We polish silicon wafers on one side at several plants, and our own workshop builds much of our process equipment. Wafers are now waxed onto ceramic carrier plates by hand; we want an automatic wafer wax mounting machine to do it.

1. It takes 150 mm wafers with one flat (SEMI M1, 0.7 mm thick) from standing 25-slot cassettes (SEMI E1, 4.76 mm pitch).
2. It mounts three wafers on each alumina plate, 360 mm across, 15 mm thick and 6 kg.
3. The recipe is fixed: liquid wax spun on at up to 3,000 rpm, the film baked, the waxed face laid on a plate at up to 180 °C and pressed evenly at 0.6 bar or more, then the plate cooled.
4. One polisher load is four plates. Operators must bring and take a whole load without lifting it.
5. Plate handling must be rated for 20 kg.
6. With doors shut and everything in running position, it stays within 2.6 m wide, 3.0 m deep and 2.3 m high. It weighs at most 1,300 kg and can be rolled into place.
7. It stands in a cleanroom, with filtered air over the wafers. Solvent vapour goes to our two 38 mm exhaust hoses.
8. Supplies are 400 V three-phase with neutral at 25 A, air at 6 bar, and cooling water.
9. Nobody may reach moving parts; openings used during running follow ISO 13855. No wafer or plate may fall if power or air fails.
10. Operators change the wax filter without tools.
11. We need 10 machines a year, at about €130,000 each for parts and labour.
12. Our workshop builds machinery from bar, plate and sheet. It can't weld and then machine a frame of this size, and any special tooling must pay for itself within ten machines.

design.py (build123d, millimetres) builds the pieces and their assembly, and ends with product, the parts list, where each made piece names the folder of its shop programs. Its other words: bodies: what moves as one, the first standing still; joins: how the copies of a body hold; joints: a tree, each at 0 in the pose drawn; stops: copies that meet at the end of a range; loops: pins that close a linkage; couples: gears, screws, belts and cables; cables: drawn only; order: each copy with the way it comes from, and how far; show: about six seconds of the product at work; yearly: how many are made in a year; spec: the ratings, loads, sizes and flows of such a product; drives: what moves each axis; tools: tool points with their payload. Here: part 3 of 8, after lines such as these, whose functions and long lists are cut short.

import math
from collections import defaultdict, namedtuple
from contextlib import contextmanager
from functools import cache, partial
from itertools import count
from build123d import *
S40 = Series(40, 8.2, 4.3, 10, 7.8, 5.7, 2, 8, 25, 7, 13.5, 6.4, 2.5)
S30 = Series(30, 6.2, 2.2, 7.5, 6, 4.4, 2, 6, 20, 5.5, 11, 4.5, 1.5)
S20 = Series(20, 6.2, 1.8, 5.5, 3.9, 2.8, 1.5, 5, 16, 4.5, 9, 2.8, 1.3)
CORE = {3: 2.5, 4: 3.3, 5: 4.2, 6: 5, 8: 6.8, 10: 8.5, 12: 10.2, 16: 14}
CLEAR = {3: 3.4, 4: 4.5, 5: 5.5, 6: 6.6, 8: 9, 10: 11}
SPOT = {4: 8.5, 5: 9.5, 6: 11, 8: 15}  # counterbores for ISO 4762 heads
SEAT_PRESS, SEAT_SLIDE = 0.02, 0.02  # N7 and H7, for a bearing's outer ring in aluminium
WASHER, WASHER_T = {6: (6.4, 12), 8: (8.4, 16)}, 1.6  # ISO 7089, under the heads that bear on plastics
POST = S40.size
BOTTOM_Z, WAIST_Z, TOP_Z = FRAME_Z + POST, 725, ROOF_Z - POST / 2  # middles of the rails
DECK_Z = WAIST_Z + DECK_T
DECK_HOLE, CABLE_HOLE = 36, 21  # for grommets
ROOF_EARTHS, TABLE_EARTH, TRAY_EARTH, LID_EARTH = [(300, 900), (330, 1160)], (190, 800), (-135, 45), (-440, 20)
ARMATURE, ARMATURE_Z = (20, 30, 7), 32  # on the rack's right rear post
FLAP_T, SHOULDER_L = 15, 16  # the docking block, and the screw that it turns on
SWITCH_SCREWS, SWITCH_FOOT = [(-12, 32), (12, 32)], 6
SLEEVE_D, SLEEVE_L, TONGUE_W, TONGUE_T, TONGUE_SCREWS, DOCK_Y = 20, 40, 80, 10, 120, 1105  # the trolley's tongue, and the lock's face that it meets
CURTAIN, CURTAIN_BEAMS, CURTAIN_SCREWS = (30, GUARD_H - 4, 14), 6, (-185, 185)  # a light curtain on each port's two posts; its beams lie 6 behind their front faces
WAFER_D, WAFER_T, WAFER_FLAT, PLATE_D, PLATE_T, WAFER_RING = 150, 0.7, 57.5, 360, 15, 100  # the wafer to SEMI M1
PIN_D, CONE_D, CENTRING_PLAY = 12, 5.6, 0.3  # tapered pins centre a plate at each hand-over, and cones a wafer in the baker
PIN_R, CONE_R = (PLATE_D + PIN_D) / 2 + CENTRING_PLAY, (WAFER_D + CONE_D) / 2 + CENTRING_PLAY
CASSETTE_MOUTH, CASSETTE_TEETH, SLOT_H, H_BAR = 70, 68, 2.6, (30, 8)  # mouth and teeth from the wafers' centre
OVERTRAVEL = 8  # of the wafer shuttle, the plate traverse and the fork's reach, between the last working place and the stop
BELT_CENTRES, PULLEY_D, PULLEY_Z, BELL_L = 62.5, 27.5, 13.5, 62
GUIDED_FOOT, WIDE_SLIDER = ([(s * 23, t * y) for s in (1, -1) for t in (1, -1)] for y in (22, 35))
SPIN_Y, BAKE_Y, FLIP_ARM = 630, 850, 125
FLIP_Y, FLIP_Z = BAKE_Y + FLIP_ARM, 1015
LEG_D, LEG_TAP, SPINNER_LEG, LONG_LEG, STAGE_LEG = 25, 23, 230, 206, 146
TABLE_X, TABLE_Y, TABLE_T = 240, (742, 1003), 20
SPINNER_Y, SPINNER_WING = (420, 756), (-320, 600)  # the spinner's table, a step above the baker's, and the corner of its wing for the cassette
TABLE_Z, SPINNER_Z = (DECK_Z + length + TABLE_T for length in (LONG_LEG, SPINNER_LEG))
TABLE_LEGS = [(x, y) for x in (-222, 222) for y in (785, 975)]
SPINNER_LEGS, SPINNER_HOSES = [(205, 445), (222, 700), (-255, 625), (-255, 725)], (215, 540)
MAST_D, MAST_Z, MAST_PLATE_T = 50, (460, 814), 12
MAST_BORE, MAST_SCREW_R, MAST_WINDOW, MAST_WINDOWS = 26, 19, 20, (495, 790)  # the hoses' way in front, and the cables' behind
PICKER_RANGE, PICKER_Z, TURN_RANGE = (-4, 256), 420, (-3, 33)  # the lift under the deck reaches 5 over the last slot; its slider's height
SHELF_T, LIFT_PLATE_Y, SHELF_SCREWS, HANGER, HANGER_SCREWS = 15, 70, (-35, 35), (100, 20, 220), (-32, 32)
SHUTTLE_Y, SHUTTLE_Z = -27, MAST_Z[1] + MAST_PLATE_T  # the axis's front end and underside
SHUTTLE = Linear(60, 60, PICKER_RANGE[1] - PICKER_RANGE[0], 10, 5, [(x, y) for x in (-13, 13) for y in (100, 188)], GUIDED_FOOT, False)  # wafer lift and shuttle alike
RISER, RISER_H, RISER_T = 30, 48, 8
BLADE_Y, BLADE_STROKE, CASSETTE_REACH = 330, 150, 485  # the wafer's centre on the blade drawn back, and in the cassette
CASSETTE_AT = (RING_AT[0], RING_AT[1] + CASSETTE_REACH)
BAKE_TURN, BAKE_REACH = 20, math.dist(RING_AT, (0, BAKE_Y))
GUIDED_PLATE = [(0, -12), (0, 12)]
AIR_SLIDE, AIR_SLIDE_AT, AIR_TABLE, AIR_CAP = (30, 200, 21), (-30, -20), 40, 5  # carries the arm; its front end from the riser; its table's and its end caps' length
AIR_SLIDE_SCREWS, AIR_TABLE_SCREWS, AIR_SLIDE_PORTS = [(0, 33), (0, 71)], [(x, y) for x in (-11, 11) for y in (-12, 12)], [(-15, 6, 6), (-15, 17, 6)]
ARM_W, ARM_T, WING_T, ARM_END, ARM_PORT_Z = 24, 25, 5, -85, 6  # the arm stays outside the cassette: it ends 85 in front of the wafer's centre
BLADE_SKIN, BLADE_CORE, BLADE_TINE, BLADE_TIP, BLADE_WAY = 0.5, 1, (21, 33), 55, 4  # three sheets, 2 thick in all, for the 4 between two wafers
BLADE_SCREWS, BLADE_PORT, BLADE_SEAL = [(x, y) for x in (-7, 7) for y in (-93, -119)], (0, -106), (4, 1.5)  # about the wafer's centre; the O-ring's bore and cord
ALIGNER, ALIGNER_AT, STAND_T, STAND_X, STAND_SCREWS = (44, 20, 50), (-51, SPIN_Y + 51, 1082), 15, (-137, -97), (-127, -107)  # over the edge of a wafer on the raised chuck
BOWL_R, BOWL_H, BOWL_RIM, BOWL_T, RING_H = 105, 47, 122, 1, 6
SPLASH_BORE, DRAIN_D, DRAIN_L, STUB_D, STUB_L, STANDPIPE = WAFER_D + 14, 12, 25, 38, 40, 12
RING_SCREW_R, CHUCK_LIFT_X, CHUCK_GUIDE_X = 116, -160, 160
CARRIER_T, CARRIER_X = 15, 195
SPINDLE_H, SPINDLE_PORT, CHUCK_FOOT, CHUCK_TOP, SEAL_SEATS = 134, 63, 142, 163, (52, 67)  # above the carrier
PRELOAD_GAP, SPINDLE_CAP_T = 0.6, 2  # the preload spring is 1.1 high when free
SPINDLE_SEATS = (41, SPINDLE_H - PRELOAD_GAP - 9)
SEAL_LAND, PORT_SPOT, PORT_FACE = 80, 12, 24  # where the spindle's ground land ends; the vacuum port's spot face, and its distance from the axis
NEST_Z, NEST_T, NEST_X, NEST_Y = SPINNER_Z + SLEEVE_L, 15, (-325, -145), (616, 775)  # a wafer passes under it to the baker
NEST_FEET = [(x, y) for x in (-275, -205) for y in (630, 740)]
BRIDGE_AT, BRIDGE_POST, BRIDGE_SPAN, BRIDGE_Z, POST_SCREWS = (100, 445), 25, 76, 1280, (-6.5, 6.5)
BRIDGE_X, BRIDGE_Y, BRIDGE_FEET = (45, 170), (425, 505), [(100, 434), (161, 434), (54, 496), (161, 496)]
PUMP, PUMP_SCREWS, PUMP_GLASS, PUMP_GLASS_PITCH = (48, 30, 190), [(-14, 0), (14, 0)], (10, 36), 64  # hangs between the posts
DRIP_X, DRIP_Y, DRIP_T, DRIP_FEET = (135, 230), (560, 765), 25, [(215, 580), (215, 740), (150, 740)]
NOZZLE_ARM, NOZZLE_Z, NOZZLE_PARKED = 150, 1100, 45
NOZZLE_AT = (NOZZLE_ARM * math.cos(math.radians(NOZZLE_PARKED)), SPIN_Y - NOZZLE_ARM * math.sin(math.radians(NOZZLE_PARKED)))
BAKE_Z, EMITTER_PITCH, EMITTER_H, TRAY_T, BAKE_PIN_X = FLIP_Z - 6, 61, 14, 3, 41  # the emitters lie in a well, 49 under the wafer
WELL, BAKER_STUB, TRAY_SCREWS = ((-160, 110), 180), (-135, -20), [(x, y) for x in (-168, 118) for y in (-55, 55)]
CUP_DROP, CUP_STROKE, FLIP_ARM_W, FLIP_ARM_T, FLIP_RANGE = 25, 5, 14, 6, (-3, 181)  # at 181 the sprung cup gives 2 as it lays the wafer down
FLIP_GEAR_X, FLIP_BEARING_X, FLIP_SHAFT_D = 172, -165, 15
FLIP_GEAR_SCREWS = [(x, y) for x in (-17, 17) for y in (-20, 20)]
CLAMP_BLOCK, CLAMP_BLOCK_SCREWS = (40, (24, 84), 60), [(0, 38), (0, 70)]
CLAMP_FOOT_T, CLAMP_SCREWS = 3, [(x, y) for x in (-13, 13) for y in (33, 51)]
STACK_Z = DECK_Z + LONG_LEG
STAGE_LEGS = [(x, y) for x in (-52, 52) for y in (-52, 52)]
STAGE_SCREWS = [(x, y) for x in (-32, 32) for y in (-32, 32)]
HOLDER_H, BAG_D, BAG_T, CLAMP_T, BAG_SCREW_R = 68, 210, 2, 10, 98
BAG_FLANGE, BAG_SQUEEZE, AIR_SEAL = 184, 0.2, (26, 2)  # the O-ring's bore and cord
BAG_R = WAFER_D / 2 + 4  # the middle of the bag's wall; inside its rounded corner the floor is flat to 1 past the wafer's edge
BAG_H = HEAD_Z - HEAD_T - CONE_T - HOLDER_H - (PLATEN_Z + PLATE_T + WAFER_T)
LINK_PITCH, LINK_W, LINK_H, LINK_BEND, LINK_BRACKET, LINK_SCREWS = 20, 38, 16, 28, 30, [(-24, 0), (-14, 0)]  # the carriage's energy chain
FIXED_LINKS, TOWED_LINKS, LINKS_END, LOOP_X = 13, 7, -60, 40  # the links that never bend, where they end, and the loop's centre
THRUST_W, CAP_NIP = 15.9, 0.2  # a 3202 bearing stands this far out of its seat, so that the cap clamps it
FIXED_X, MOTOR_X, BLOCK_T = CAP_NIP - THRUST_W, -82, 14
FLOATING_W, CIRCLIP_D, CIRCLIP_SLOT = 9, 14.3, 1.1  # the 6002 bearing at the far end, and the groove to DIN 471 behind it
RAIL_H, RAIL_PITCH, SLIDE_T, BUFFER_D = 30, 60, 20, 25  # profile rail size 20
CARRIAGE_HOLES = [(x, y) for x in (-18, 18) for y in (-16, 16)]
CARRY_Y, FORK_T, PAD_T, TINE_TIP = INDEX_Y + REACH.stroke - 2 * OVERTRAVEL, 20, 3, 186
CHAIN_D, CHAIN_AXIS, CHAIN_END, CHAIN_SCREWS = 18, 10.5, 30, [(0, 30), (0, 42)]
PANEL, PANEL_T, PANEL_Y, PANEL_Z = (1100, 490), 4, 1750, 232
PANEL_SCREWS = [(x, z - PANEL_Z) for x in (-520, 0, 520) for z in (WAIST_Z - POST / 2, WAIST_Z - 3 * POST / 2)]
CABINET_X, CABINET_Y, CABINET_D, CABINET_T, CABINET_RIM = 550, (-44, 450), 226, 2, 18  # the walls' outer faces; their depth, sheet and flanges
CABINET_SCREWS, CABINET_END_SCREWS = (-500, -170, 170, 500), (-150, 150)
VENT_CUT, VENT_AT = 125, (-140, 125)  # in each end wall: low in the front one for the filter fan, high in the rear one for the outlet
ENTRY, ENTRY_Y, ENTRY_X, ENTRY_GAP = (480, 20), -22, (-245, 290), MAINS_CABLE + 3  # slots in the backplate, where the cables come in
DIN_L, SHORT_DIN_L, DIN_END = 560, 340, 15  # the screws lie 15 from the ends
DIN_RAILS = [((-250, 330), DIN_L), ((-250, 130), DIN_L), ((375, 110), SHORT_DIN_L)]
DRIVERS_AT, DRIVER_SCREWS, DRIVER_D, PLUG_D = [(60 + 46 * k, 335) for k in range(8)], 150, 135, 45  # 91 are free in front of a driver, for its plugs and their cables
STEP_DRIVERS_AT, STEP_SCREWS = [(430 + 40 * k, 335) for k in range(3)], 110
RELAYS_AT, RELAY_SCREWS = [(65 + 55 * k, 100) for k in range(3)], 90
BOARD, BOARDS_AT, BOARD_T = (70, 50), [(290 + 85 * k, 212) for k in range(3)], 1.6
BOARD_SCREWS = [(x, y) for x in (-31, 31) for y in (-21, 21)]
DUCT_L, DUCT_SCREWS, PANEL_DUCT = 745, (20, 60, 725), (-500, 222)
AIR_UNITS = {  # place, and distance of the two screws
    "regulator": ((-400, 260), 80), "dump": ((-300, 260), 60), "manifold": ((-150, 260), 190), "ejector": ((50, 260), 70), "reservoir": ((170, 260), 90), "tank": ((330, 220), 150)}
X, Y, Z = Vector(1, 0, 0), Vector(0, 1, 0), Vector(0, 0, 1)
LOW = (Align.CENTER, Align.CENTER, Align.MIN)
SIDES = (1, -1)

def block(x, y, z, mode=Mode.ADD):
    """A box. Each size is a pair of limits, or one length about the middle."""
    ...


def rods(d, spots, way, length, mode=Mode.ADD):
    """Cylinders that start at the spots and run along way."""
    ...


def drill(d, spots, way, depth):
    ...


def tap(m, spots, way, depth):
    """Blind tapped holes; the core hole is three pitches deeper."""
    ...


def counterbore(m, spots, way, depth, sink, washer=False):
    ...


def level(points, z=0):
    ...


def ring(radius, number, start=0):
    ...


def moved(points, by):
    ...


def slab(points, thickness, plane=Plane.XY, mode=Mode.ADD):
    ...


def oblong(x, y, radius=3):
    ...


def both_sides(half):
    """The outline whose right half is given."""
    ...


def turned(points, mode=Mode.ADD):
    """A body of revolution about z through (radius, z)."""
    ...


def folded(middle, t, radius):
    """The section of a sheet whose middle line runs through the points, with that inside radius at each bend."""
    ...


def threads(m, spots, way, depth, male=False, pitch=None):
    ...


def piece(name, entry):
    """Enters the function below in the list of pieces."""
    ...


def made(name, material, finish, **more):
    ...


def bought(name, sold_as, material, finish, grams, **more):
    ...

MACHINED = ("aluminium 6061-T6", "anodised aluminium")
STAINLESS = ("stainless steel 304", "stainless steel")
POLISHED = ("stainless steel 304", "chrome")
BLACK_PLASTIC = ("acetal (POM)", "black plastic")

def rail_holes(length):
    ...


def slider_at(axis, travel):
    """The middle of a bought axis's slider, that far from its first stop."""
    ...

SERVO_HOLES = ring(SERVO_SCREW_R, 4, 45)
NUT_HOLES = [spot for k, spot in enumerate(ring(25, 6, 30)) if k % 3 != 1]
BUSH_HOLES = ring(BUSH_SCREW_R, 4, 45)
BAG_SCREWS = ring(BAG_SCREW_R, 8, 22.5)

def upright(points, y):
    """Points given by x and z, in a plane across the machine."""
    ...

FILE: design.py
BAG_LINE = [(0, BAG_T / 2 - BAG_H), (BAG_R, BAG_T / 2 - BAG_H), (BAG_R + 0.5, -BAG_T / 2), (BAG_FLANGE / 2, -BAG_T / 2)]


@made("Air bag", "silicone", "#b5533c plastic")
def make_air_bag():
    """Its flange lies under z = 0; its floor presses on the wafer."""
    with BuildPart() as part:
        turned(folded(BAG_LINE, BAG_T, 2))
    return part.part


@made("Clamp ring", *MACHINED)
def make_clamp_ring():
    """Its rim seats on the holder; its recess centres the bag's flange and squeezes it by a fifth."""
    with BuildPart() as part:
        Cylinder(BAG_D / 2, CLAMP_T, align=LOW)
        drill(2 * BAG_R + 8, [(0, 0, 0)], Z, CLAMP_T)
        drill(BAG_FLANGE + 0.4, [(0, 0, CLAMP_T)], -Z, BAG_T * (1 - BAG_SQUEEZE))
        drill(CLEAR[4], level(BAG_SCREWS), Z, CLAMP_T)
    return part.part


# ---------------------------------------------------------------- wafer stations

RING_SCREWS = ring(RING_SCREW_R, 3)
FLIP_BLOCK_SCREWS = (-17, 17)
COIL_R, COIL_X = 18, (-66, -26)  # the flip arm's hose winds round the shaft
TABLE_CABLE_HOLES = [(115, 968), (COIL_X[0], 968)]


def round_wafer(x):
    """Four places at that distance from the middle line, whose cones touch a wafer's edge."""
    return [(s * x, t * math.sqrt(CONE_R ** 2 - x ** 2)) for s in SIDES for t in SIDES]


def toward_arm(points):
    """The baker's inside is turned to face the arm's post."""
    return [tuple(Vector(point).rotate(Axis.Z, -BAKE_TURN))[:2] for point in points]


BAKE_PINS = toward_arm(round_wafer(BAKE_PIN_X))  # the wafer comes with its flat ahead, where it ends 7 short of the pins on both sides
EMITTERS, EMITTER_LEADS = (toward_arm([(k * EMITTER_PITCH, y) for k in (-1, 0, 1)]) for y in (0, 13))
STAND_Y = ALIGNER_AT[1] + (ALIGNER[1] + STAND_T) / 2


@made("Table", *MACHINED)
def make_table():
    """Carries baker and flip arm; in the machine's x and y, open at the baker's well."""
    with BuildPart() as part:
        slab(oblong(2 * TABLE_X, TABLE_Y, 5), TABLE_T)
        slab(oblong(*WELL, 10), TABLE_T, Plane((0, BAKE_Y, 0)), Mode.SUBTRACT)
        drill(CABLE_HOLE, level(TABLE_CABLE_HOLES), Z, TABLE_T)
        drill(CLEAR[8], level(TABLE_LEGS), Z, TABLE_T)
        drill(5, level([TABLE_EARTH]), Z, TABLE_T)
        drill(4, level(moved(TRAY_SCREWS, (0, BAKE_Y))), Z, TABLE_T)
        drill(CLEAR[6], level(moved(FLIP_GEAR_SCREWS, (FLIP_GEAR_X, FLIP_Y))), Z, TABLE_T)
        drill(CLEAR[6], level([(FLIP_BEARING_X, FLIP_Y + y) for y in FLIP_BLOCK_SCREWS]), Z, TABLE_T)
    return part.part


@made("Spinner table", *MACHINED)
def make_spinner_table():
    """In the machine's x and y; the wafer arm swings past its slanted edge."""
    front, back = SPINNER_Y
    with BuildPart() as part:
        slab([(BRIDGE_X[0], front, 5), (TABLE_X, front, 5), (TABLE_X, back, 5), (SPINNER_WING[0], back, 5), (*SPINNER_WING, 5), (-190, SPINNER_WING[1], 10)], TABLE_T)
        drill(2 * BOWL_R + 10, [(0, SPIN_Y, 0)], Z, TABLE_T)
        drill(CABLE_HOLE, level([SPINNER_HOSES]), Z, TABLE_T)
        drill(CLEAR[8], level(SPINNER_LEGS + [(CHUCK_GUIDE_X, SPIN_Y)]), Z, TABLE_T)
        drill(6, level(BRIDGE_FEET + NEST_FEET + DRIP_FEET), Z, TABLE_T)
        drill(5, level(moved(GUIDED_FOOT, (CHUCK_LIFT_X, SPIN_Y))), Z, TABLE_T)
        drill(4, level(moved(RING_SCREWS, (0, SPIN_Y))), Z, TABLE_T)
    return part.part


STAGE_H = STACK_Z - DECK_Z - STAGE_LEG
SHELF_Z, PICKER_TOP = MAST_Z[0] - MAST_PLATE_T - STAGE_H, PICKER_Z + slider_at(SHUTTLE, PICKER_RANGE[1])
MAST_SCREWS = ring(MAST_SCREW_R, 4, 45)
SHELF_HOLES = [(x, LIFT_PLATE_Y + SHELF_T / 2) for x in SHELF_SCREWS]


@made("Lift hanger", *MACHINED)
def make_lift_hanger():
    """Hangs the wafer lift under the deck, which is z = 0"""
    width, thick, high = HANGER
    with BuildPart() as part:
        block(width, (0, thick), (-high, 0))
        tap(8, [(x, thick / 2, 0) for x in HANGER_SCREWS], -Z, 23)
        drill(5, [(x, 0, PICKER_TOP - WAIST_Z - y) for x, y in SHUTTLE.floor], Y, thick)
    return part.part


@made("Lift plate", *MACHINED)
def make_lift_plate():
    """On the wafer lift's slider, and about its middle"""
    foot = SHELF_Z - PICKER_Z
    with BuildPart() as part:
        block(90, (0, SHELF_T), (foot, -foot))
        counterbore(5, upright(SHUTTLE.holes, 0), Y, SHELF_T, 6)
        tap(8, [(x, SHELF_T / 2, foot) for x in SHELF_SCREWS], Z, 23)
    return part.part


@made("Lift shelf", *MACHINED)
def make_lift_shelf():
    """Carries the rotary table that turns the post"""
    with BuildPart() as part:
        slab(oblong(128, (-64, LIFT_PLATE_Y + SHELF_T), 5), SHELF_T)
        drill(64, [(0, 0, 0)], Z, SHELF_T)
        drill(8, level(STAGE_LEGS), Z, SHELF_T)
        drill(CLEAR[8], level(SHELF_HOLES), Z, SHELF_T)
    return part.part


@made("Post flange", *MACHINED)
def make_post_flange():
    """Between rotary table and post"""
    with BuildPart() as part:
        Cylinder(57, MAST_PLATE_T, align=LOW)
        drill(MAST_BORE - 2, [(0, 0, 0)], Z, MAST_PLATE_T)
        counterbore(5, level(MAST_SCREWS), Z, MAST_PLATE_T, 6)
        drill(CLEAR[6], level(STAGE_SCREWS), Z, MAST_PLATE_T)
    return part.part


@made("Arm post", *MACHINED)
def make_arm_post():
    """A tube that rises out of the deck ring, with the arm's cables in it."""
    (foot, top), r = MAST_Z, MAST_D / 2
    length = top - foot
    with BuildPart() as part:
        turned([(MAST_BORE / 2, 0), (r - 0.5, 0), (r, 0.5), (r, length - 0.5), (r - 0.5, length), (MAST_BORE / 2, length)])
        tap(5, level(MAST_SCREWS), Z, 12)
        tap(5, level(MAST_SCREWS, length), -Z, 12)
        for s, z in zip(SIDES, MAST_WINDOWS):
            drill(MAST_WINDOW, [(0, -s * r, z - foot)], Y * s, r)
    return part.part


@made("Post head", *MACHINED)
def make_post_head():
    """The shuttle axis's bed on top of the post."""
    holes = moved(SHUTTLE.floor, (0, SHUTTLE_Y))
    with BuildPart() as part:
        slab(oblong(SHUTTLE.width, (SHUTTLE_Y, holes[-1][1] + 12)), MAST_PLATE_T)
        counterbore(5, level(MAST_SCREWS, MAST_PLATE_T), -Z, MAST_PLATE_T, 6)
        drill(5, level(holes), Z, MAST_PLATE_T)
    return part.part


MOTOR_PLATE_T, MOTOR_PLATE_SCREWS = 10, [(s * 20, 0) for s in SIDES]
MOTOR_PLATE = oblong(72, (-BELT_CENTRES - 32, 23), 4)
BELT_GUARD_H, BELT_GUARD_SCREWS = 24, [(s * 30.5, -25) for s in SIDES]


@made("Motor plate", *MACHINED)
def make_motor_plate():
    """Folds a servo back under its axis; about the ball screw. It shifts 0.8 either way on its screws to tension the belt"""
    with BuildPart() as part:
        slab(MOTOR_PLATE, MOTOR_PLATE_T)
        drill(4, level(BELT_GUARD_SCREWS), Z, MOTOR_PLATE_T)
        drill(17, [(0, 0, 0)], Z, MOTOR_PLATE_T)
        drill(CLEAR[6], level(MOTOR_PLATE_SCREWS), Z, MOTOR_PLATE_T)
        drill(50, [(0, -BELT_CENTRES, 0)], Z, MOTOR_PLATE_T)
        drill(5, level(moved(SERVO_HOLES, (0, -BELT_CENTRES))), Z, MOTOR_PLATE_T)
    return part.part


@made("Belt guard", *BLACK_PLASTIC)
def make_belt_guard():
    """Its rim lies on z = 0"""
    with BuildPart() as part:
        slab(MOTOR_PLATE, BELT_GUARD_H)
        slab(oblong(51, (-BELT_CENTRES - 20, 19), 8), BELT_GUARD_H - 2.5, mode=Mode.SUBTRACT)
        drill(CLEAR[4], level(BELT_GUARD_SCREWS), Z, BELT_GUARD_H)
    return part.part


ARM_Y = SHUTTLE_Y + slider_at(SHUTTLE, OVERTRAVEL)  # the riser's middle
ARM_REACH, RISER_SCREWS = BLADE_Y - ARM_Y, [(0, -8), (0, 8)]
AIR_TABLE_AT = (AIR_SLIDE_AT[0], AIR_SLIDE_AT[1] + AIR_CAP + AIR_TABLE / 2)
BLADE_T, SEAL_GROOVE = BLADE_CORE + 2 * BLADE_SKIN, 0.8 * BLADE_SEAL[1]


@made("Arm riser", *MACHINED)
def make_arm_riser():
    """Stands on the shuttle's slider, under the arm's front end."""
    with BuildPart() as part:
        block(SHUTTLE.width - 4, SHUTTLE.slider, (0, RISER_T))
        block(RISER, RISER, (0, RISER_H))
        drill(CLEAR[5], level(SHUTTLE.holes), Z, RISER_T)
        tap(5, level(RISER_SCREWS, RISER_H), -Z, 14)
    return part.part


@made("Slide seat", *MACHINED)
def make_slide_seat():
    """Lies on the riser and carries the air slide beside the arm"""
    half, (x, front), wide = RISER / 2, AIR_SLIDE_AT, AIR_SLIDE[0] / 2
    back = front + AIR_SLIDE_SCREWS[1][1] + 9
    with BuildPart() as part:
        slab([(half, -half, 1), (half, half, 1), (x + wide, half, 5), (x + wide, back, 3), (x - wide, back, 3), (x - wide, -half, 3)], RISER_T)
        drill(CLEAR[5], level(RISER_SCREWS), Z, RISER_T)
        drill(SPOT[6], level(RISER_SCREWS, RISER_T), -Z, 3)
        drill(CLEAR[4], level(moved(AIR_SLIDE_SCREWS, AIR_SLIDE_AT)), Z, RISER_T)
    return part.part


@made("Shuttle arm", *MACHINED)
def make_shuttle_arm():
    """Runs beside the air slide, with its wing on the slide's table. It leads the vacuum into the blade; y from the riser."""
    half, wing, end = ARM_W / 2, AIR_SLIDE_AT[0] - AIR_SLIDE[0] / 2, ARM_REACH + ARM_END
    front, back, port = AIR_TABLE_AT[1] - AIR_TABLE / 2, AIR_TABLE_AT[1] + AIR_TABLE / 2, ARM_REACH + BLADE_PORT[1]
    with BuildPart() as part:
        slab([(half, front, 3), (half, end, 3), (-half, end, 3), (-half, back, 7), (wing, back, 3), (wing, front, 3)], ARM_T)
        block((wing, -half), (front, end), (0, ARM_T - WING_T), Mode.SUBTRACT)
        drill(CLEAR[3], level(moved(AIR_TABLE_SCREWS, AIR_TABLE_AT)), Z, ARM_T)
        tap(3, level(moved(BLADE_SCREWS, (0, ARM_REACH))), Z, 10)
        drill(BLADE_SEAL[0] + 2 * BLADE_SEAL[1], [(0, port, 0)], Z, SEAL_GROOVE)
        drill(2.5, [(0, port, 0)], Z, ARM_PORT_Z)
        tap(5, [(-half, port, ARM_PORT_Z)], X, 6)
        drill(CORE[5], [(-half, port, ARM_PORT_Z)], X, half + 3)
    return part.part


def blade_sheet(t, *openings):
    """One of the blade's three sheets, about the wafer's centre. The slot between the tines passes the chuck and the flip arm."""
    (inner, outer), half = BLADE_TINE, ARM_W / 2
    with BuildPart() as part:
        slab(both_sides([(inner, -30, 20), (inner, BLADE_TIP, 4), (outer, BLADE_TIP, 4), (outer, -55, 10), (half, -78, 10), (half, BLADE_PORT[1] - 19, 3)]), t)
        for opening in openings:
            slab(opening, t, mode=Mode.SUBTRACT)
        drill(CLEAR[3], level(BLADE_SCREWS), Z, t)
    return part.part


BLADE_WAYS, SUCTION_L = [(sum(BLADE_TINE) + s * BLADE_WAY) / 2 for s in SIDES], 40


@made("Wafer blade", *STAINLESS)
def make_wafer_blade():
    """The core, in which the vacuum forks into the two tines."""
    (outer, inner), half, fork, end = BLADE_WAYS, BLADE_WAY / 2, -45, SUCTION_L / 2
    return blade_sheet(BLADE_CORE, both_sides([(half, BLADE_PORT[1] - half, 1.5), (half, fork - half, 2), (outer, fork - half, 6), (outer, end, 1.5), (inner, end, 1.5), (inner, fork + half, 2)]))


@made("Blade face", "stainless steel 304", "dark grey paint")
def make_blade_face():
    """Coated with PTFE. Its two slots hold a wafer with 19 N, well inside the edge, wherever its flat lies"""
    slots = [oblong(tuple(s * x for x in BLADE_WAYS), SUCTION_L, 1.5) for s in SIDES]
    return blade_sheet(BLADE_SKIN, *slots, oblong(2.5, (BLADE_PORT[1] - 1.25, BLADE_PORT[1] + 1.25), 1))


@made("Blade back", *STAINLESS)
def make_blade_back():
    return blade_sheet(BLADE_SKIN)


PIN_OFF = PIN_D / 2 + CENTRING_PLAY
NEST_PINS = moved([(s * (CASSETTE_TEETH - PIN_OFF), t * (H_BAR[0] / 2 + PIN_OFF)) for s in SIDES for t in SIDES], CASSETTE_AT)


@made("Nest plate", *MACHINED)
def make_nest_plate():
    """In the machine's x and y, with an ear for the aligner. Four pins like the fork's stand in the corners of the cassette's H (SEMI E1)"""
    (left, right), (front, back), tip = NEST_X, NEST_Y, STAND_X[1] + 2
    with BuildPart() as part:
        slab([(left, front, 3), (right, front, 3), (right, STAND_Y - 11, 4), (tip, STAND_Y - 11, 3), (tip, STAND_Y + 11, 3), (right, STAND_Y + 11, 4), (right, back, 3), (left, back, 3)], NEST_T)
        drill(6, level(NEST_PINS), Z, NEST_T)
        drill(CLEAR[6], level(NEST_FEET + [(x, STAND_Y) for x in STAND_SCREWS]), Z, NEST_T)
    return part.part


ALIGNER_SCREWS = [(s * 15, 30) for s in SIDES]  # x and z on the sensor


@made("Aligner stand", *MACHINED)
def make_aligner_stand():
    """Reaches over the bowl from the left; in the machine's x and z"""
    (back, front), (x, _, z) = STAND_X, ALIGNER_AT
    foot, tip, under, top = NEST_Z + NEST_T, x + ALIGNER[0] / 2, z + 12, z + ALIGNER[2] - 2
    with BuildPart() as part:
        slab([(back, foot), (front, foot), (front, under, 15), (tip, under, 4), (tip, top, 4), (back, top, 20)], STAND_T, Plane.XZ.offset(-STAND_T / 2))
        tap(6, [(a, 0, foot) for a in STAND_SCREWS], Z, 18)
        drill(4, [(x + a, -STAND_T / 2, z + b) for a, b in ALIGNER_SCREWS], Y, STAND_T)
    return part.part


NOZZLE_REST = (2 * NOZZLE_AT[0], SPIN_Y)


@made("Drip shelf", "acetal (POM)", "white plastic")
def make_drip_shelf():
    """In the machine's x and y. Its well holds solvent under the parked needle, so that the wax doesn't dry in it."""
    with BuildPart() as part:
        slab(oblong(DRIP_X, DRIP_Y), DRIP_T)
        drill(20, level([NOZZLE_REST], DRIP_T), -Z, 8)
        counterbore(6, level(DRIP_FEET, DRIP_T), -Z, DRIP_T, DRIP_T - NEST_T, washer=True)
    return part.part


BRIDGE_POSTS = moved([(s * BRIDGE_SPAN / 2, 0) for s in SIDES], BRIDGE_AT)
BRIDGE_POST_SCREWS = [(x, y + aside) for x, y in BRIDGE_POSTS for aside in POST_SCREWS]
SWING_SCREWS = [(0, s * 27) for s in SIDES]


@made("Bridge base", *MACHINED)
def make_bridge_base():
    """In the machine's x and y."""
    with BuildPart() as part:
        slab(oblong(BRIDGE_X, BRIDGE_Y), NEST_T)
        drill(CLEAR[6], level(BRIDGE_FEET), Z, NEST_T)
        drill(CLEAR[5], level(BRIDGE_POST_SCREWS), Z, NEST_T)
    return part.part


@made("Bridge post", *MACHINED)
def make_bridge_post():
    height = BRIDGE_Z - NEST_Z - NEST_T
    with BuildPart() as part:
        block(BRIDGE_POST, BRIDGE_POST, (0, height))
        tap(5, [(0, y, 0) for y in POST_SCREWS], Z, 13)
        tap(5, [(0, y, height) for y in POST_SCREWS], -Z, 13)
    return part.part


@made("Bridge top", *MACHINED)
def make_bridge_top():
    """The wax pump hangs under it, and its ear carries the nozzle's actuator."""
    (x, y), (left, right), (front, back) = NOZZLE_AT, BRIDGE_X, BRIDGE_Y
    with BuildPart() as part:
        slab([(left, front, 3), (right, front, 3), (right, back, 3), (x + 24, back, 6), (x + 24, y + 36, 8), (x - 24, y + 36, 8), (x - 24, back, 6), (left, back, 3)], NEST_T)
        drill(CLEAR[5], level(BRIDGE_POST_SCREWS + moved(PUMP_SCREWS, BRIDGE_AT)), Z, NEST_T)
        drill(14.5, level([NOZZLE_AT]), Z, NEST_T)
        drill(5, level(moved(SWING_SCREWS, NOZZLE_AT)), Z, NEST_T)
    return part.part


NOZZLE_ARM_T, NOZZLE_R, NOZZLE_PIN = 10, 10, 6.5
NOZZLE_SHAFT = BRIDGE_Z - 10 - NOZZLE_Z - NOZZLE_ARM_T


@made("Nozzle shaft", "stainless steel 303", "stainless steel")
def make_nozzle_shaft():
    with BuildPart() as part:
        turned([(0, 0), (NOZZLE_R - 0.5, 0), (NOZZLE_R, 0.5), (NOZZLE_R, NOZZLE_SHAFT - 0.5), (NOZZLE_R - 0.5, NOZZLE_SHAFT), (0, NOZZLE_SHAFT)])
        drill(3, [(NOZZLE_PIN, 0, 0)], Z, 7)
        with Locations((NOZZLE_PIN, 0, 7)):
            Cone(1.5, 0, 0.9, align=LOW, mode=Mode.SUBTRACT)  # the drill's point
        tap(6, [(0, 0, 0)], Z, 13)
        drill(6.1, [(0, 0, NOZZLE_SHAFT)], -Z, 17)
        drill(5, [(NOZZLE_R, 0, NOZZLE_SHAFT - 8)], -X, NOZZLE_R)
    return part.part


@made("Nozzle arm", *MACHINED)
def make_nozzle_arm():
    with BuildPart() as part:
        slab(oblong((-11, NOZZLE_ARM + 11), 22, 10), NOZZLE_ARM_T)
        drill(CLEAR[6], [(0, 0, 0)], Z, NOZZLE_ARM_T)
        drill(3, [(NOZZLE_PIN, 0, 0)], Z, NOZZLE_ARM_T)
        drill(10, [(NOZZLE_ARM, 0, 0)], Z, NOZZLE_ARM_T)
    return part.part


SPINDLE_SCREWS, SPINDLE_CAP_SCREWS = ring(31, 4), ring(20.5, 3)


@made("Spindle carrier", *MACHINED)
def make_spindle_carrier():
    """Lifts the spinner; about the spindle, with a corner cut off for the wafer arm's swing."""
    with BuildPart() as part:
        slab([(-CARRIER_X, -48, 5), (-155, -48, 10), (0, -130, 5), (CARRIER_X, -130, 5), (CARRIER_X, 48, 5), (-CARRIER_X, 48, 5)], CARRIER_T)
        drill(50, [(0, 0, 0)], Z, CARRIER_T)
        drill(32.1, [(CHUCK_GUIDE_X, 0, 0)], Z, CARRIER_T)
        drill(5, level(SERVO_HOLES + SPINDLE_SCREWS + moved(BUSH_HOLES, (CHUCK_GUIDE_X, 0))), Z, CARRIER_T)
        drill(CLEAR[5], level(moved(GUIDED_PLATE, (CHUCK_LIFT_X, 0))), Z, CARRIER_T)
    return part.part


@made("Spindle housing", *MACHINED)
def make_spindle_housing():
    """The lower 6002 bearing is pressed onto a shoulder; the upper slides under the preload spring. The vacuum port lies between two lip seals, and its fitting's gasket on a spot face"""
    low, seat = SPINDLE_SEATS[0], (32 - SEAT_PRESS) / 2
    with BuildPart() as part:
        turned([(19.5, -3), (24.5, -3), (24.98, -2.5), (24.98, 0), (38, 0), (38, 7.5), (37.5, 8), (25, 8), (25, SPINDLE_H - 0.5), (24.5, SPINDLE_H), (16.5, SPINDLE_H), (16, SPINDLE_H - 0.5),
                (16, low + 10), (seat, low + 9), (seat, low), (14.5, low), (14.5, low - 3), (19, low - 3), (19, -2.5)])
        tap(3, level(SPINDLE_CAP_SCREWS, SPINDLE_H), -Z, 10)
        drill(CLEAR[5], level(SPINDLE_SCREWS), Z, 8)
        drill(PORT_SPOT, [(0, PORT_FACE, SPINDLE_PORT)], Y, 2)
        drill(5, [(0, 25, SPINDLE_PORT)], -Y, 15)
        drill(10.5, [(0, 25, 29)], -Y, 15)  # for the coupling's key
    return part.part


@made("Spindle cap", *STAINLESS)
def make_spindle_cap():
    with BuildPart() as part:
        Cylinder(25, SPINDLE_CAP_T, align=LOW)
        drill(17, [(0, 0, 0)], Z, SPINDLE_CAP_T)
        drill(CLEAR[3], level(SPINDLE_CAP_SCREWS), Z, SPINDLE_CAP_T)
    return part.part


SPINDLE_FOOT, SPINDLE_TOP = 19, CHUCK_TOP - 5
SPINDLE_ROUNDS = [(12, SPINDLE_FOOT, SPINDLE_SEATS[0] - 1), (15.01, SPINDLE_SEATS[0] - 1, SPINDLE_SEATS[0] + 9), (18, SPINDLE_SEATS[0] + 9, SEAL_LAND), (15.01, SPINDLE_SEATS[1], SPINDLE_TOP)]  # diameter, from, to


def spindle(stock=0):
    """With that much left on the faces that are ground."""
    (stub, foot, _), (seat, first, _), (land, shoulder, last), (_, high, top) = ((d / 2 + stock, *span) for d, *span in SPINDLE_ROUNDS)
    lead = 0.5 + stock
    with BuildPart() as part:
        turned([(0, foot), (stub - lead, foot), (stub, foot + lead), (stub, first), (seat - lead, first), (seat, first + lead), (seat, shoulder), (land - lead, shoulder), (land, shoulder + 2 * lead),
                (land, last), (9.7, last), (10, last + 0.3), (10, high - 0.5), (9.5, high), (seat, high), (seat, top - lead), (seat - lead, top), (0, top)])
        drill(8.5, [(0, 0, top)], -Z, top - SPINDLE_PORT + 3)
        drill(3.4, [(0, land, SPINDLE_PORT)], -Y, land)
    return part.part


@made("Spindle", "stainless steel 420", "ground steel")
def make_spindle():
    """The seals' land is induction-hardened to 50 HRC and plunge-ground to Ra 0.2; both bearing seats are ground to k6."""
    return spindle()


CHUCK_SCREW_Z = CHUCK_TOP - 13


@made("Spin chuck", "acetal (POM)", "white plastic")
def make_spin_chuck():
    foot = CHUCK_FOOT
    with BuildPart() as part:
        turned([(8, foot), (19, foot), (19, CHUCK_TOP), (15, CHUCK_TOP), (15, CHUCK_TOP - 0.5), (1.7, CHUCK_TOP - 0.5), (1.7, CHUCK_TOP - 5), (7.52, CHUCK_TOP - 5), (7.52, foot + 0.5)])
        drill(5, [(19, 0, CHUCK_SCREW_Z)], -X, 14)
    return part.part


BOWL_HOLE = 60
BOWL_LINE = [(BOWL_HOLE / 2, BOWL_T / 2), (BOWL_R - 2, BOWL_T / 2), (BOWL_R, BOWL_H + BOWL_T / 2), (BOWL_RIM, BOWL_H + BOWL_T / 2)]
BOWL_DRAIN, BOWL_STUB = (-45, 66), (30, 71)


@made("Spin bowl", *POLISHED)
def make_spin_bowl():
    with BuildPart() as part:
        turned(folded(BOWL_LINE, BOWL_T, 3))
        drill(CLEAR[4], level(RING_SCREWS, BOWL_H), Z, BOWL_T)
        drill(DRAIN_D - 2.5, level([BOWL_DRAIN]), Z, BOWL_T)
        drill(STUB_D + 0.1, level([BOWL_STUB]), Z, BOWL_T)
    return part.part


@made("Splash ring", *STAINLESS)
def make_splash_ring():
    """The bowl's inward lip; the exhaust draws 0.6 m/s in through it"""
    with BuildPart() as part:
        Cylinder(BOWL_RIM, BOWL_T, align=LOW)
        drill(SPLASH_BORE, [(0, 0, 0)], Z, BOWL_T)
        drill(CLEAR[4], level(RING_SCREWS), Z, BOWL_T)
    return part.part


@made("Bowl ring", "acetal (POM)", "white plastic")
def make_bowl_ring():
    with BuildPart() as part:
        Cylinder(BOWL_RIM + 1, RING_H, align=LOW)
        drill(2 * BOWL_R + 8, [(0, 0, 0)], Z, RING_H)
        drill(CLEAR[4], level(RING_SCREWS), Z, RING_H)
    return part.part


@made("Clamp block", *MACHINED)
def make_clamp_block():
    """Lifts the toggle clamp to the filter's top; y from the filter."""
    width, span, high = CLAMP_BLOCK
    with BuildPart() as part:
        block(width, span, (0, high))
        tap(6, level(CLAMP_BLOCK_SCREWS), Z, 18)
        tap(4, level(CLAMP_SCREWS, high), -Z, 10)
    return part.part


@made("Baker tray", *POLISHED)
def make_baker_tray():
    """The well's floor, and the three emitters' reflector; the exhaust draws the vapour down through it."""
    with BuildPart() as part:
        slab(oblong((WELL[0][0] - 15, WELL[0][1] + 15), WELL[1] + 16, 6), TRAY_T)
        drill(CLEAR[4], level(BAKE_PINS + TRAY_SCREWS), Z, TRAY_T)
        drill(CLEAR[5], level([*EMITTERS, TRAY_EARTH]), Z, TRAY_T)
        drill(9, level(EMITTER_LEADS), Z, TRAY_T)
        drill(STUB_D - 3, level([BAKER_STUB]), Z, TRAY_T)
    return part.part


@made("Bake pin", "stainless steel 303", "dark grey paint")
def make_bake_pin():
    """The wafer's edge slides down its cone onto its shoulder; it is coated with PTFE."""
    height = BAKE_Z - TABLE_Z + TABLE_T
    with BuildPart() as part:
        turned([(0, 0), (5, 0), (5, height), (CONE_D / 2, height), (0.8, height + 4), (0, height + 4)])
        tap(4, [(0, 0, 0)], Z, 11)
    return part.part


FLIP_FLAT, FLIP_COLLAR = FLIP_SHAFT_D / 2 - 1, 30.5


@made("Flip shaft", "stainless steel 303", "stainless steel")
def make_flip_shaft():
    """Along z, from the bearing to the gearbox; set screws bear on its flats."""
    r, first, last = FLIP_SHAFT_D / 2, FLIP_BEARING_X - 7, FLIP_GEAR_X + 35
    with BuildPart() as part:
        turned([(0, first), (r - 0.5, first), (r, first + 0.5), (r, last - 0.5), (r - 0.5, last), (0, last)])
        block((FLIP_FLAT, r), FLIP_SHAFT_D, 16, Mode.SUBTRACT)
        block((FLIP_FLAT, r), FLIP_SHAFT_D, (last - 12, last), Mode.SUBTRACT)
    return part.part


CUP_SEAT = BAKE_Z - FLIP_Z - CUP_DROP


@made("Flip arm", *MACHINED)
def make_flip_arm():
    """About the shaft. It is narrow and cranked, so that it hardly shades the wafer, and carries the sprung suction cup."""
    under, tip = CUP_SEAT - FLIP_ARM_T, -FLIP_ARM - 10
    with BuildPart() as part:
        slab([(14, under, 6), (14, 12, 4), (-12, 12, 4), (-12, CUP_SEAT, 5), (tip, CUP_SEAT), (tip, under)], FLIP_ARM_W, Plane.YZ.offset(-FLIP_ARM_W / 2))
        drill(FLIP_SHAFT_D + 0.05, [(-FLIP_ARM_W / 2, 0, 0)], X, FLIP_ARM_W)
        drill(5, [(0, 14, 0)], -Y, 11)
        drill(8, [(0, -FLIP_ARM, CUP_SEAT)], -Z, FLIP_ARM_T)
    return part.part


@made("Flip block", *MACHINED)
def make_flip_block():
    """Seat for a 6002 bearing; about the shaft."""
    foot = TABLE_Z - FLIP_Z
    with BuildPart() as part:
        slab(both_sides([(25, foot), (25, 21, 10)]), BLOCK_T, Plane.YZ.offset(-BLOCK_T / 2))
        drill(32 - SEAT_PRESS, [(-BLOCK_T / 2, 0, 0)], X, BLOCK_T)
        tap(6, [(0, y, foot) for y in FLIP_BLOCK_SCREWS], Z, 18)
    return part.part


# ---------------------------------------------------------------- panels in the base


def pair(spot, apart, upright=True):
    return [(spot[0], spot[1] + s * apart / 2) if upright else (spot[0] + s * apart / 2, spot[1]) for s in SIDES]


DIN_HOLES = [hole for spot, length in DIN_RAILS for hole in pair(spot, length - 2 * DIN_END, False)]
PANEL_DUCT_HOLES = [(PANEL_DUCT[0] + x, PANEL_DUCT[1]) for x in DUCT_SCREWS[::2]]
DRIVER_HOLES = [hole for spots, apart in ((DRIVERS_AT, DRIVER_SCREWS), (STEP_DRIVERS_AT, STEP_SCREWS), (RELAYS_AT, RELAY_SCREWS)) for spot in spots for hole in pair(spot, apart)]
EARTH_STUD = (-520, 40)


CABINET_MIDDLE, CABINET_HALF = sum(CABINET_Y) / 2, (CABINET_Y[1] - CABINET_Y[0]) / 2
WALL_SECTION = [(-CABINET_RIM, CABINET_D - CABINET_T / 2), (-CABINET_T / 2, CABINET_D - CABINET_T / 2), (-CABINET_T / 2, CABINET_T / 2), (CABINET_RIM - 1, CABINET_T / 2)]
LID_HOLE, FOOT_HOLE = -11.5, 10.5  # from a wall's outer face
# Each wall's place, with y outward, and its screws
CABINET_WALLS = [(Location((0, CABINET_MIDDLE + s * CABINET_HALF), 90 - s * 90), CABINET_SCREWS) for s in SIDES] + [(Location((s * CABINET_X, CABINET_MIDDLE), -s * 90), CABINET_END_SCREWS) for s in SIDES]


def wall_holes(out, z=0):
    return [(place * Location((x, out, z))).position for place, spots in CABINET_WALLS for x in spots]

@made("Backplate", "galvanised steel DX51D", "zinc steel")
def make_backplate():
    """The back of the closed cabinet."""
    with BuildPart() as part:
        slab(oblong(2 * CABINET_X + 40, (CABINET_Y[0] - 20, PANEL[1])), PANEL_T)
        for x in ENTRY_X:
            slab(oblong(*ENTRY, 2), PANEL_T, Plane((x, ENTRY_Y, 0)), Mode.SUBTRACT)
        drill(CLEAR[6], level(PANEL_SCREWS), Z, PANEL_T)
        drill(4, level(DIN_HOLES + PANEL_DUCT_HOLES + DRIVER_HOLES) + wall_holes(FOOT_HOLE), Z, PANEL_T)
        drill(3, level([hole for spot in BOARDS_AT for hole in moved(BOARD_SCREWS, spot)]), Z, PANEL_T)
        drill(CLEAR[5], level([EARTH_STUD]), Z, PANEL_T)
    return part.part


def cabinet_wall(half, screws, cut_back=0, vented=False):
    """A Z section along x: one flange lies on the backplate, the other takes the lid's screws."""
    with BuildPart() as part:
        slab(folded(WALL_SECTION, CABINET_T, 2), 2 * half, Plane.YZ.offset(-half))
        for s in SIDES if cut_back else ():  # to pass the long walls' flanges
            block((s * (half - cut_back), s * half), 2 * CABINET_RIM, (CABINET_D - 5, CABINET_D), Mode.SUBTRACT)
        if vented:
            with Locations((VENT_AT[0], 0, VENT_AT[1])):
                Box(VENT_CUT, 2 * CABINET_T, VENT_CUT, mode=Mode.SUBTRACT)
        drill(CLEAR[4], [(x, FOOT_HOLE, 0) for x in screws], Z, CABINET_T)
        drill(4, [(x, LID_HOLE, CABINET_D) for x in screws], -Z, CABINET_T)
    return part.part


@made("Cabinet wall", "galvanised steel DX51D", "zinc steel")
def make_cabinet_wall():
    return cabinet_wall(CABINET_X, CABINET_SCREWS)


@made("Cabinet end", "galvanised steel DX51D", "zinc steel")
def make_cabinet_end():
    return cabinet_wall(CABINET_HALF - CABINET_T, CABINET_END_SCREWS, CABINET_RIM - 1, vented=True)


@made("Cabinet lid", "galvanised steel DX51D", "zinc steel")
def make_cabinet_lid():
    """It comes off only with a tool."""
    with BuildPart() as part:
        slab(oblong(2 * CABINET_X, CABINET_Y), CABINET_T)
        drill(CLEAR[4], wall_holes(LID_HOLE), Z, CABINET_T)
        drill(CLEAR[5], level([LID_EARTH]), Z, CABINET_T)
    return part.part


@made("Air panel", "galvanised steel DX51D", "zinc steel")
def make_air_panel():
    with BuildPart() as part:
        slab(oblong(PANEL[0], (0, PANEL[1])), PANEL_T)
        drill(CLEAR[6], level(PANEL_SCREWS), Z, PANEL_T)
        drill(4, level([hole for spot, apart in AIR_UNITS.values() for hole in pair(spot, apart, False)]), Z, PANEL_T)
    return part.part


@made("Brake board", "FR4", "green")
def make_brake_board():
    """A relay between a lifting axis's driver and its servo's brake."""
    with BuildPart() as part:
        slab(oblong(*BOARD, 2), BOARD_T)
        drill(3.2, level(BOARD_SCREWS), Z, BOARD_T)
    return part.part


# ---------------------------------------------------------------- standard parts

STEEL, BLACK = "zinc steel", "black plastic"
HEADS = {  # diameter, height, key
    "Cap screw": {4: (7, 4, 3), 5: (8.5, 5, 4), 6: (10, 6, 5), 8: (13, 8, 6)},
    "Button screw": {3: (5.7, 1.65, 2), 4: (7.6, 2.2, 2.5), 5: (9.5, 2.75, 3), 6: (10.5, 3.3, 4), 8: (14, 4.4, 5)},
    "Sunk screw": {5: (11.2, 3.1, 3)},
    "Set screw": {5: (5, 0, 2.5), 8: (8, 0, 4)},
}
STANDARDS = {"Cap screw": "ISO4762", "Button screw": "ISO7380", "Sunk screw": "ISO10642", "Set screw": "ISO4026"}
CAP, BUTTON, SUNK, SET = HEADS


@cache
def make_screw(kind, m, length):
    d, high, key = HEADS[kind][m]
    head = {CAP: [(m / 2, 0), (d / 2, 0), (d / 2, high), (0, high)], BUTTON: [(m / 2, 0), (d / 2, 0), (d / 2, 0.15 * high), (0.42 * d, 0.55 * high), (0.22 * d, high), (0, high)],
            SUNK: [(m / 2, -high), (d / 2, 0), (0, 0)], SET: [(m / 2, 0), (0, 0)]}[kind]
    with BuildPart() as part:
        turned([(0, -length), (m / 2, -length), *head])
        with BuildSketch(Plane.XY.offset(head[-1][1])):
            RegularPolygon(key / 2, 6, major_radius=False)
        extrude(amount=-0.4 * m, mode=Mode.SUBTRACT)
    return part.part


def washer(m):
    return piece(f"Washer M{m}", {"bought": f"ISO7089 M{m}", "finish": "stainless steel"})(lambda: sleeve(*WASHER[m], (0, WASHER_T)))


make_small_washer, make_large_washer = washer(6), washer(8)


@cache
def make_slot_nut(size, m, apart=0):
    """Slides along x in a bar's slot; its shoulders bear on z = 0. With apart it has two threads."""
    s = {40: S40, 30: S30, 20: S20}[size]
    length, half, neck = 3 * m + apart, s.nut_width / 2, s.slot / 2 - 0.2
    with BuildPart() as part:
        slab(both_sides([(s.flat - 0.5, -s.nut_thick), (half, half - s.flat + 0.5 - s.nut_thick), (half, 0), (neck, 0), (neck, s.nut_neck)]), length, Plane.YZ.offset(-length / 2))
        drill(m, [(x, 0, s.nut_neck) for x in {-apart / 2, apart / 2}], -Z, s.nut_neck + s.nut_thick)
    return part.part


def sleeve(bore, outside, z, edge=0):
    with BuildPart() as part:
        turned([(bore / 2, z[0]), (outside / 2, z[0]), (outside / 2, z[1]), (bore / 2, z[1])])
        if edge:
            chamfer(part.edges().filter_by(GeomType.CIRCLE), edge)
    return part.part


def bearing_ring(seat, parting, width):
    """From its seat's radius to that at which it faces the other ring."""
    edge, middle = math.copysign(0.3, parting - seat), width / 2
    with BuildPart() as part:
        turned([(seat, 0.3), (seat + edge, 0), (parting - edge, 0), (parting, 0.3), (parting, middle - 1), (parting + 0.6, middle - 0.5), (parting + 0.6, middle + 0.5), (parting, middle + 1),
                (parting, width - 0.3), (parting - edge, width), (seat + edge, width), (seat, width - 0.3)])
    return part.part


def bearing(name, sold_as, bore, outside, width, grams):
    """Inner and outer ring, standing on z = 0."""
    parting = (bore + outside + 2) / 4
    inner = bought(f"{name} inner ring", sold_as, "bearing steel", "ground steel", 0.35 * grams)(lambda: bearing_ring(bore / 2, parting, width))
    outer = bought(f"{name} outer ring", sold_as, "bearing steel", "ground steel", 0.65 * grams)(lambda: bearing_ring(outside / 2, parting + 0.05, width))
    return inner, outer


make_thrust_inner, make_thrust_outer = bearing("Thrust bearing", "double-row angular contact ball bearing 3202, 15 x 35 x 15.9", 15, 35, THRUST_W, 66)
make_floating_inner, make_floating_outer = bearing("Floating bearing", "ball bearing 6002-2Z, 15 x 32 x 9", 15, 32, FLOATING_W, 30)


@bought("Lip seal", "dry-running rotary seal 18 x 32 x 7, carbon-filled PTFE lip in a stainless case, for vacuum, to 20 m/s", "PTFE", "dark grey plastic", 8, flexible=True)
def make_lip_seal():
    """Its lip is drawn 0.3 into the spindle that it presses on."""
    with BuildPart() as part:
        turned([(10, 0), (15.6, 0), (16.1, 1), (16.1, 7), (15, 7), (15, 1), (10.6, 1), (9.7, 5.5), (8.7, 5.3)])
    return part.part


@bought("Preload spring", "bearing preload disc spring 31.7 x 20.4 x 0.35, 1.1 high, 32 N", "spring steel", "blackened steel", 1.3, flexible=True)
def make_preload_spring():
    """Drawn 0.2 into the cap that it presses on."""
    with BuildPart() as part:
        turned([(15.85, 0), (15.85, 0.35), (10.2, PRELOAD_GAP + 0.2), (10.2, PRELOAD_GAP - 0.15)])
    return part.part


@bought("Lock nut", "bearing lock nut M15 x 1 with locking screw", "steel", "blackened steel", 15, threads=threads(15, [(0, 0, 0)], Z, 8, pitch=1))
def make_lock_nut():
    return sleeve(15, 25, (0, 8))


@bought("Circlip", "shaft circlip DIN 471 15 x 1, groove 14.3 x 1.1", "spring steel", "blackened steel", 0.7)
def make_circlip():
    r = CIRCLIP_D / 2
    with BuildPart() as part:
        rods(CIRCLIP_D + 3.5, [(0, 0.4, 0)], Z, 1)
        slab(oblong(10, (-r - 3.4, -r + 2), 1), 1)  # lugs
        drill(CIRCLIP_D, [(0, 0, 0)], Z, 1)
        block(3.3, (-2 * r, 0), (0, 1), Mode.SUBTRACT)
        drill(1.7, [(s * 3.3, -r - 1.4, 0) for s in SIDES], Z, 1)
    return part.part


def disc_coupling(bore):
    with BuildPart() as part:
        turned([(7, 0), (17, 0), (17, 15), (14, 15), (14, 25), (17, 25), (17, 40), (bore / 2, 40), (bore / 2, 20), (7, 20)])
    return part.part


make_coupling = bought("Coupling", "clamp disc coupling 34 x 40, bores 14 and 12, 6 N m", "aluminium", "anodised aluminium", 75)(partial(disc_coupling, 12))


@bought("Fork pad", "rest button 20 x 3, PEEK face, M6 stud", "PEEK", "#c9b98f plastic", 4, threads=threads(6, [(0, 0, 0)], -Z, 10, True))
def make_fork_pad():
    with BuildPart() as part:
        turned([(0, -10), (3, -10), (3, 0), (10, 0), (10, PAD_T - 0.5), (9.5, PAD_T), (0, PAD_T)])
    return part.part


def taper_pin(high):
    """It catches a plate that is 4 off its place."""
    with BuildPart() as part:
        turned([(0, -10), (3, -10), (3, 0), (PIN_D / 2, 0), (PIN_D / 2, PAD_T + 1), (2, high), (0, high)])
    return part.part


make_platen_pin, make_fork_pin = (bought(name, f"tapered locating pin {PIN_D} x {high}, PEEK head, M6 stud", "PEEK", "#c9b98f plastic", 4, threads=threads(6, [(0, 0, 0)], -Z, 10, True))(partial(taper_pin, high))
                                  for name, high in (("Platen pin", PLATE_T - 1), ("Fork pin", 9)))


@bought("Chain bracket", "end bracket with strain relief for energy chain 18", "PA6", BLACK, 18)
def make_chain_bracket():
    """The chain runs along x."""
    with BuildPart() as part:
        block(CHAIN_END, CHAIN_D + 6, (0, 2 * CHAIN_AXIS))
        block(16, (0, CHAIN_SCREWS[1][1] + 6), (0, 3))
        drill(CHAIN_D + 0.4, [(-CHAIN_END / 2, 0, CHAIN_AXIS)], X, CHAIN_END)
        drill(CLEAR[4], level(CHAIN_SCREWS), Z, 3)
    return part.part


def chain_run(links):
    """An end bracket behind x = 0, and that many links along x; they lie on z = 0."""
    half = LINK_W / 2
    with BuildPart() as part:
        block((-LINK_BRACKET, -5), LINK_W, (0, 3))
        for s in SIDES:
            block((-LINK_BRACKET, links * LINK_PITCH), (s * (half - 3), s * (half - 1.5)), (2, LINK_H - 2))  # the inner side plates, as one band
        for k in range(links):
            x = (k + 0.5) * LINK_PITCH
            for y in (half, 1.5 - half):
                slab(oblong((x - LINK_PITCH / 2 + 1, x + LINK_PITCH / 2 - 1), (0, LINK_H), 4), 1.5, Plane.XZ.offset(-y))
            for z in (0, LINK_H - 2):
                block((x - 4, x + 4), LINK_W, (z, z + 2))
        drill(CLEAR[4], level(LINK_SCREWS), Z, 3)
    return part.part


make_fixed_chain, make_towed_chain = (bought(name, f"energy chain {LINK_W} x {LINK_H}, pitch {LINK_PITCH}, radius {LINK_BEND}: {end} end bracket and its links", "PA6", BLACK, 10 + 4 * links)(partial(chain_run, links))
                                      for name, end, links in (("Fixed chain", "fixed", FIXED_LINKS), ("Towed chain", "moving", TOWED_LINKS)))


@bought("Stop pin", "stop pin 25 x 45, steel with a polyurethane sleeve, M10 stud", "steel", "black rubber", 130, threads=threads(10, [(0, 0, 0)], -Z, 14, True))
def make_stop_pin():
    with BuildPart() as part:
        turned([(0, -14), (5, -14), (5, 0), (BUFFER_D / 2, 0), (BUFFER_D / 2, 45), (0, 45)])
    return part.part


def flat_switch():
    with BuildPart() as part:
        block((-6, 24), 14, (0, 8))
        block((8, 24), 14, (0, 28))
        drill(CLEAR[4], [(0, 0, 0)], Z, 8)
    return part.part


make_home_switch = bought("Home switch", "inductive proximity switch, flat, 24 V PNP, factor 1: senses to 5 mm on aluminium as on steel", "PBT", "#e0a21c plastic", 20)(flat_switch)
make_plate_sensor = bought("Plate sensor", "diffuse light sensor, flat, 24 V PNP, senses to 100 mm", "PBT", BLACK, 20)(flat_switch)


def magnet_lock():
    """Its face is y = 0"""
    with BuildPart() as part:
        block(40, (0, 24), (0, 66))
        block(40, (0, 40), (0, SWITCH_FOOT))
        drill(CLEAR[4], level(SWITCH_SCREWS), Z, SWITCH_FOOT)
    return part.part


RACK_LOCK = "magnetic safety interlock with coded armature, two channels, 24 V 4 W, holds 250 N until it is energised"
make_rack_switch = bought("Rack switch", RACK_LOCK, "PBT", BLACK, 260)(magnet_lock)  # one holds each rack, and one each trolley
make_spacer_sleeve = bought("Spacer sleeve", "hardened steel spacer sleeve 8.4 x 20 x 40", "steel", STEEL, 80)(lambda: sleeve(8.4, SLEEVE_D, (0, SLEEVE_L), 0.5))


@bought("Light curtain", "slim safety light curtain bar, type 4 to IEC 61496, 14 mm resolution, 400 high, 8 ms, with fixed blanking, 24 V 3 W", "aluminium", "anodised aluminium", 230)
def make_light_curtain():
    """Sender or receiver, in the same housing. On the post's slot, upright along y, with x to the rear; it looks along z"""
    width, length, depth = CURTAIN
    with BuildPart() as part:
        block((-POST / 2, width - POST / 2), length, (0, depth))
        with Locations((CURTAIN_BEAMS - POST / 2, 0, depth)):
            Box(8, length - 4, 1, mode=Mode.SUBTRACT)  # the lenses' window
        counterbore(4, [(0, y, depth) for y in CURTAIN_SCREWS], -Z, depth, 4.5)
    return part.part


@bought("Hammer nut", "hammer nut M4 for slot 8", "steel", STEEL, 4, threads=threads(4, [(0, 0, 1.5)], -Z, 5))
def make_hammer_nut():
    """Goes in through the slot's mouth and is turned a quarter; its shoulders bear on z = 0."""
    with BuildPart() as part:
        slab(oblong(16, S40.slot - 0.4, 2), -3.5)
        rods(S40.slot - 0.4, [(0, 0, 0)], Z, 1.5)
        drill(4, [(0, 0, 1.5)], -Z, 5)
    return part.part


@bought("Rack armature", "coded steel armature 20 x 30 x 7 for a magnetic safety interlock", "steel", "nickel", 30)
def make_rack_armature():
    """A rack that is pushed in backwards has it at the front, and the machine doesn't start"""
    with BuildPart() as part:
        slab(oblong(*ARMATURE[:2], 2), ARMATURE[2])
        with Locations((0, 0, ARMATURE[2])):
            CounterSinkHole(CLEAR[5] / 2, 5.6, ARMATURE[2], 90)
    return part.part


@bought("Shoulder screw", "shoulder screw ISO 7379, 8 x 16, M6", "stainless steel", "stainless steel", 13, threads=threads(6, [(0, 0, 0)], -Z, 11, True))
def make_shoulder_screw():
    head = SHOULDER_L + 5.5
    with BuildPart() as part:
        turned([(0, -11), (3, -11), (3, 0), (4, 0), (4, SHOULDER_L), (6.5, SHOULDER_L), (6.5, head), (0, head)])
        slab(ring(2.3, 6), -3, Plane.XY.offset(head), Mode.SUBTRACT)
    return part.part


def servo_case(length):
    """60 mm flange on z = 0, pilot 50, bolt circle 70; the encoder is in the rear cap."""
    with BuildPart() as part:
        slab(oblong(60, 60, 3), -7)
        block(60, 38, (-length, 0))
        block(38, 60, (-length, 0))
        block(20, (30, 40), (-length + 4, -length + 30))  # socket for power and encoder
        rods(49.96, [(0, 0, 0)], Z, 3)
        drill(CLEAR[5], level(SERVO_HOLES), -Z, 7)
        drill(14.1, [(0, 0, 3)], -Z, 20)
        drill(30.2, [(0, 0, -9.9)], -Z, 35.2)
    return part.part


def servo_shaft():
    with BuildPart() as part:
        turned([(0, -45), (15, -45), (15, -10), (7, -10), (7, 29.5), (6.5, 30), (0, 30)])
    return part.part


def servo(name, sold_as, length, grams):
    case = bought(f"{name} case", sold_as, "aluminium", "black paint", grams - 200)(lambda: servo_case(length))
    return case, bought(f"{name} rotor", sold_as, "steel", "bright steel", 200)(servo_shaft)


make_small_servo_case, make_small_servo_rotor = servo("Small servo", "AC servo motor 200 W, 0.64 N m, 3000 rpm, safety-rated absolute encoder", 80, 900)
make_large_servo_case, make_large_servo_rotor = servo("Large servo", "AC servo motor 400 W, 1.27 N m, 3000 rpm, safety-rated absolute encoder", 100, 1300)
make_brake_servo_case, make_brake_servo_rotor = servo("Brake servo", "AC servo motor 400 W, 1.27 N m, 3000 rpm, absolute encoder, 24 V spring brake", 135, 1700)


def rail_section(play):
    w, waist, h = 10 + play, 7.3 + play, 17.5 + play
    return both_sides([(w, -play), (w, 7.9), (waist, 10.1), (waist, 11.9), (w, 14), (w, h)])


def rail(length):
    with BuildPart() as part:
        slab(rail_section(0), length, Plane.YZ)
        drill(6, [(x, 0, 0) for x in rail_holes(length)], Z, 17.5)
        drill(9.5, [(x, 0, 9) for x in rail_holes(length)], Z, 8.5)
    return part.part


def carriage():
    with BuildPart() as part:
        block(50.5, 44, (4.6, RAIL_H))
        block(77.5, 42.6, (4.6, RAIL_H - 1.3))
        slab(rail_section(0.05), 80, Plane.YZ.offset(-40), Mode.SUBTRACT)
        drill(5, level(CARRIAGE_HOLES, RAIL_H), -Z, 6)
    return part.part


def ball_screw(thread):
    """Along z from the fixed shoulder; the ends are machined for the bearings, the circlip and the coupling."""
    groove = thread + FLOATING_W
    with BuildPart() as part:
        turned([(0, -48), (5.5, -48), (6, -47.5), (6, -28), (7.5, -28), (7.5, 0), (10, 0), (10, thread), (7.5, thread), (7.5, groove), (CIRCLIP_D / 2, groove),
                (CIRCLIP_D / 2, groove + CIRCLIP_SLOT), (7.5, groove + CIRCLIP_SLOT), (7.5, groove + 3.5), (7, groove + 4), (0, groove + 4)])
    return part.part


def ball_nut():
    """Its flange lies under z = 0."""
    with BuildPart() as part:
        turned([(10, -10), (31, -10), (31, 0), (19.5, 0), (19.5, 37), (10, 37)])
        block(70, 46, 100, Mode.INTERSECT)
        drill(CLEAR[5], level(NUT_HOLES), -Z, 10)
    return part.part


RAIL_UNIT = "profile rail size 20, cut to length, with two carriages, 17.8 kN each"


def screw_unit(drive):
    return f"ball screw and nut 20 x {drive.lead}, cut to length"
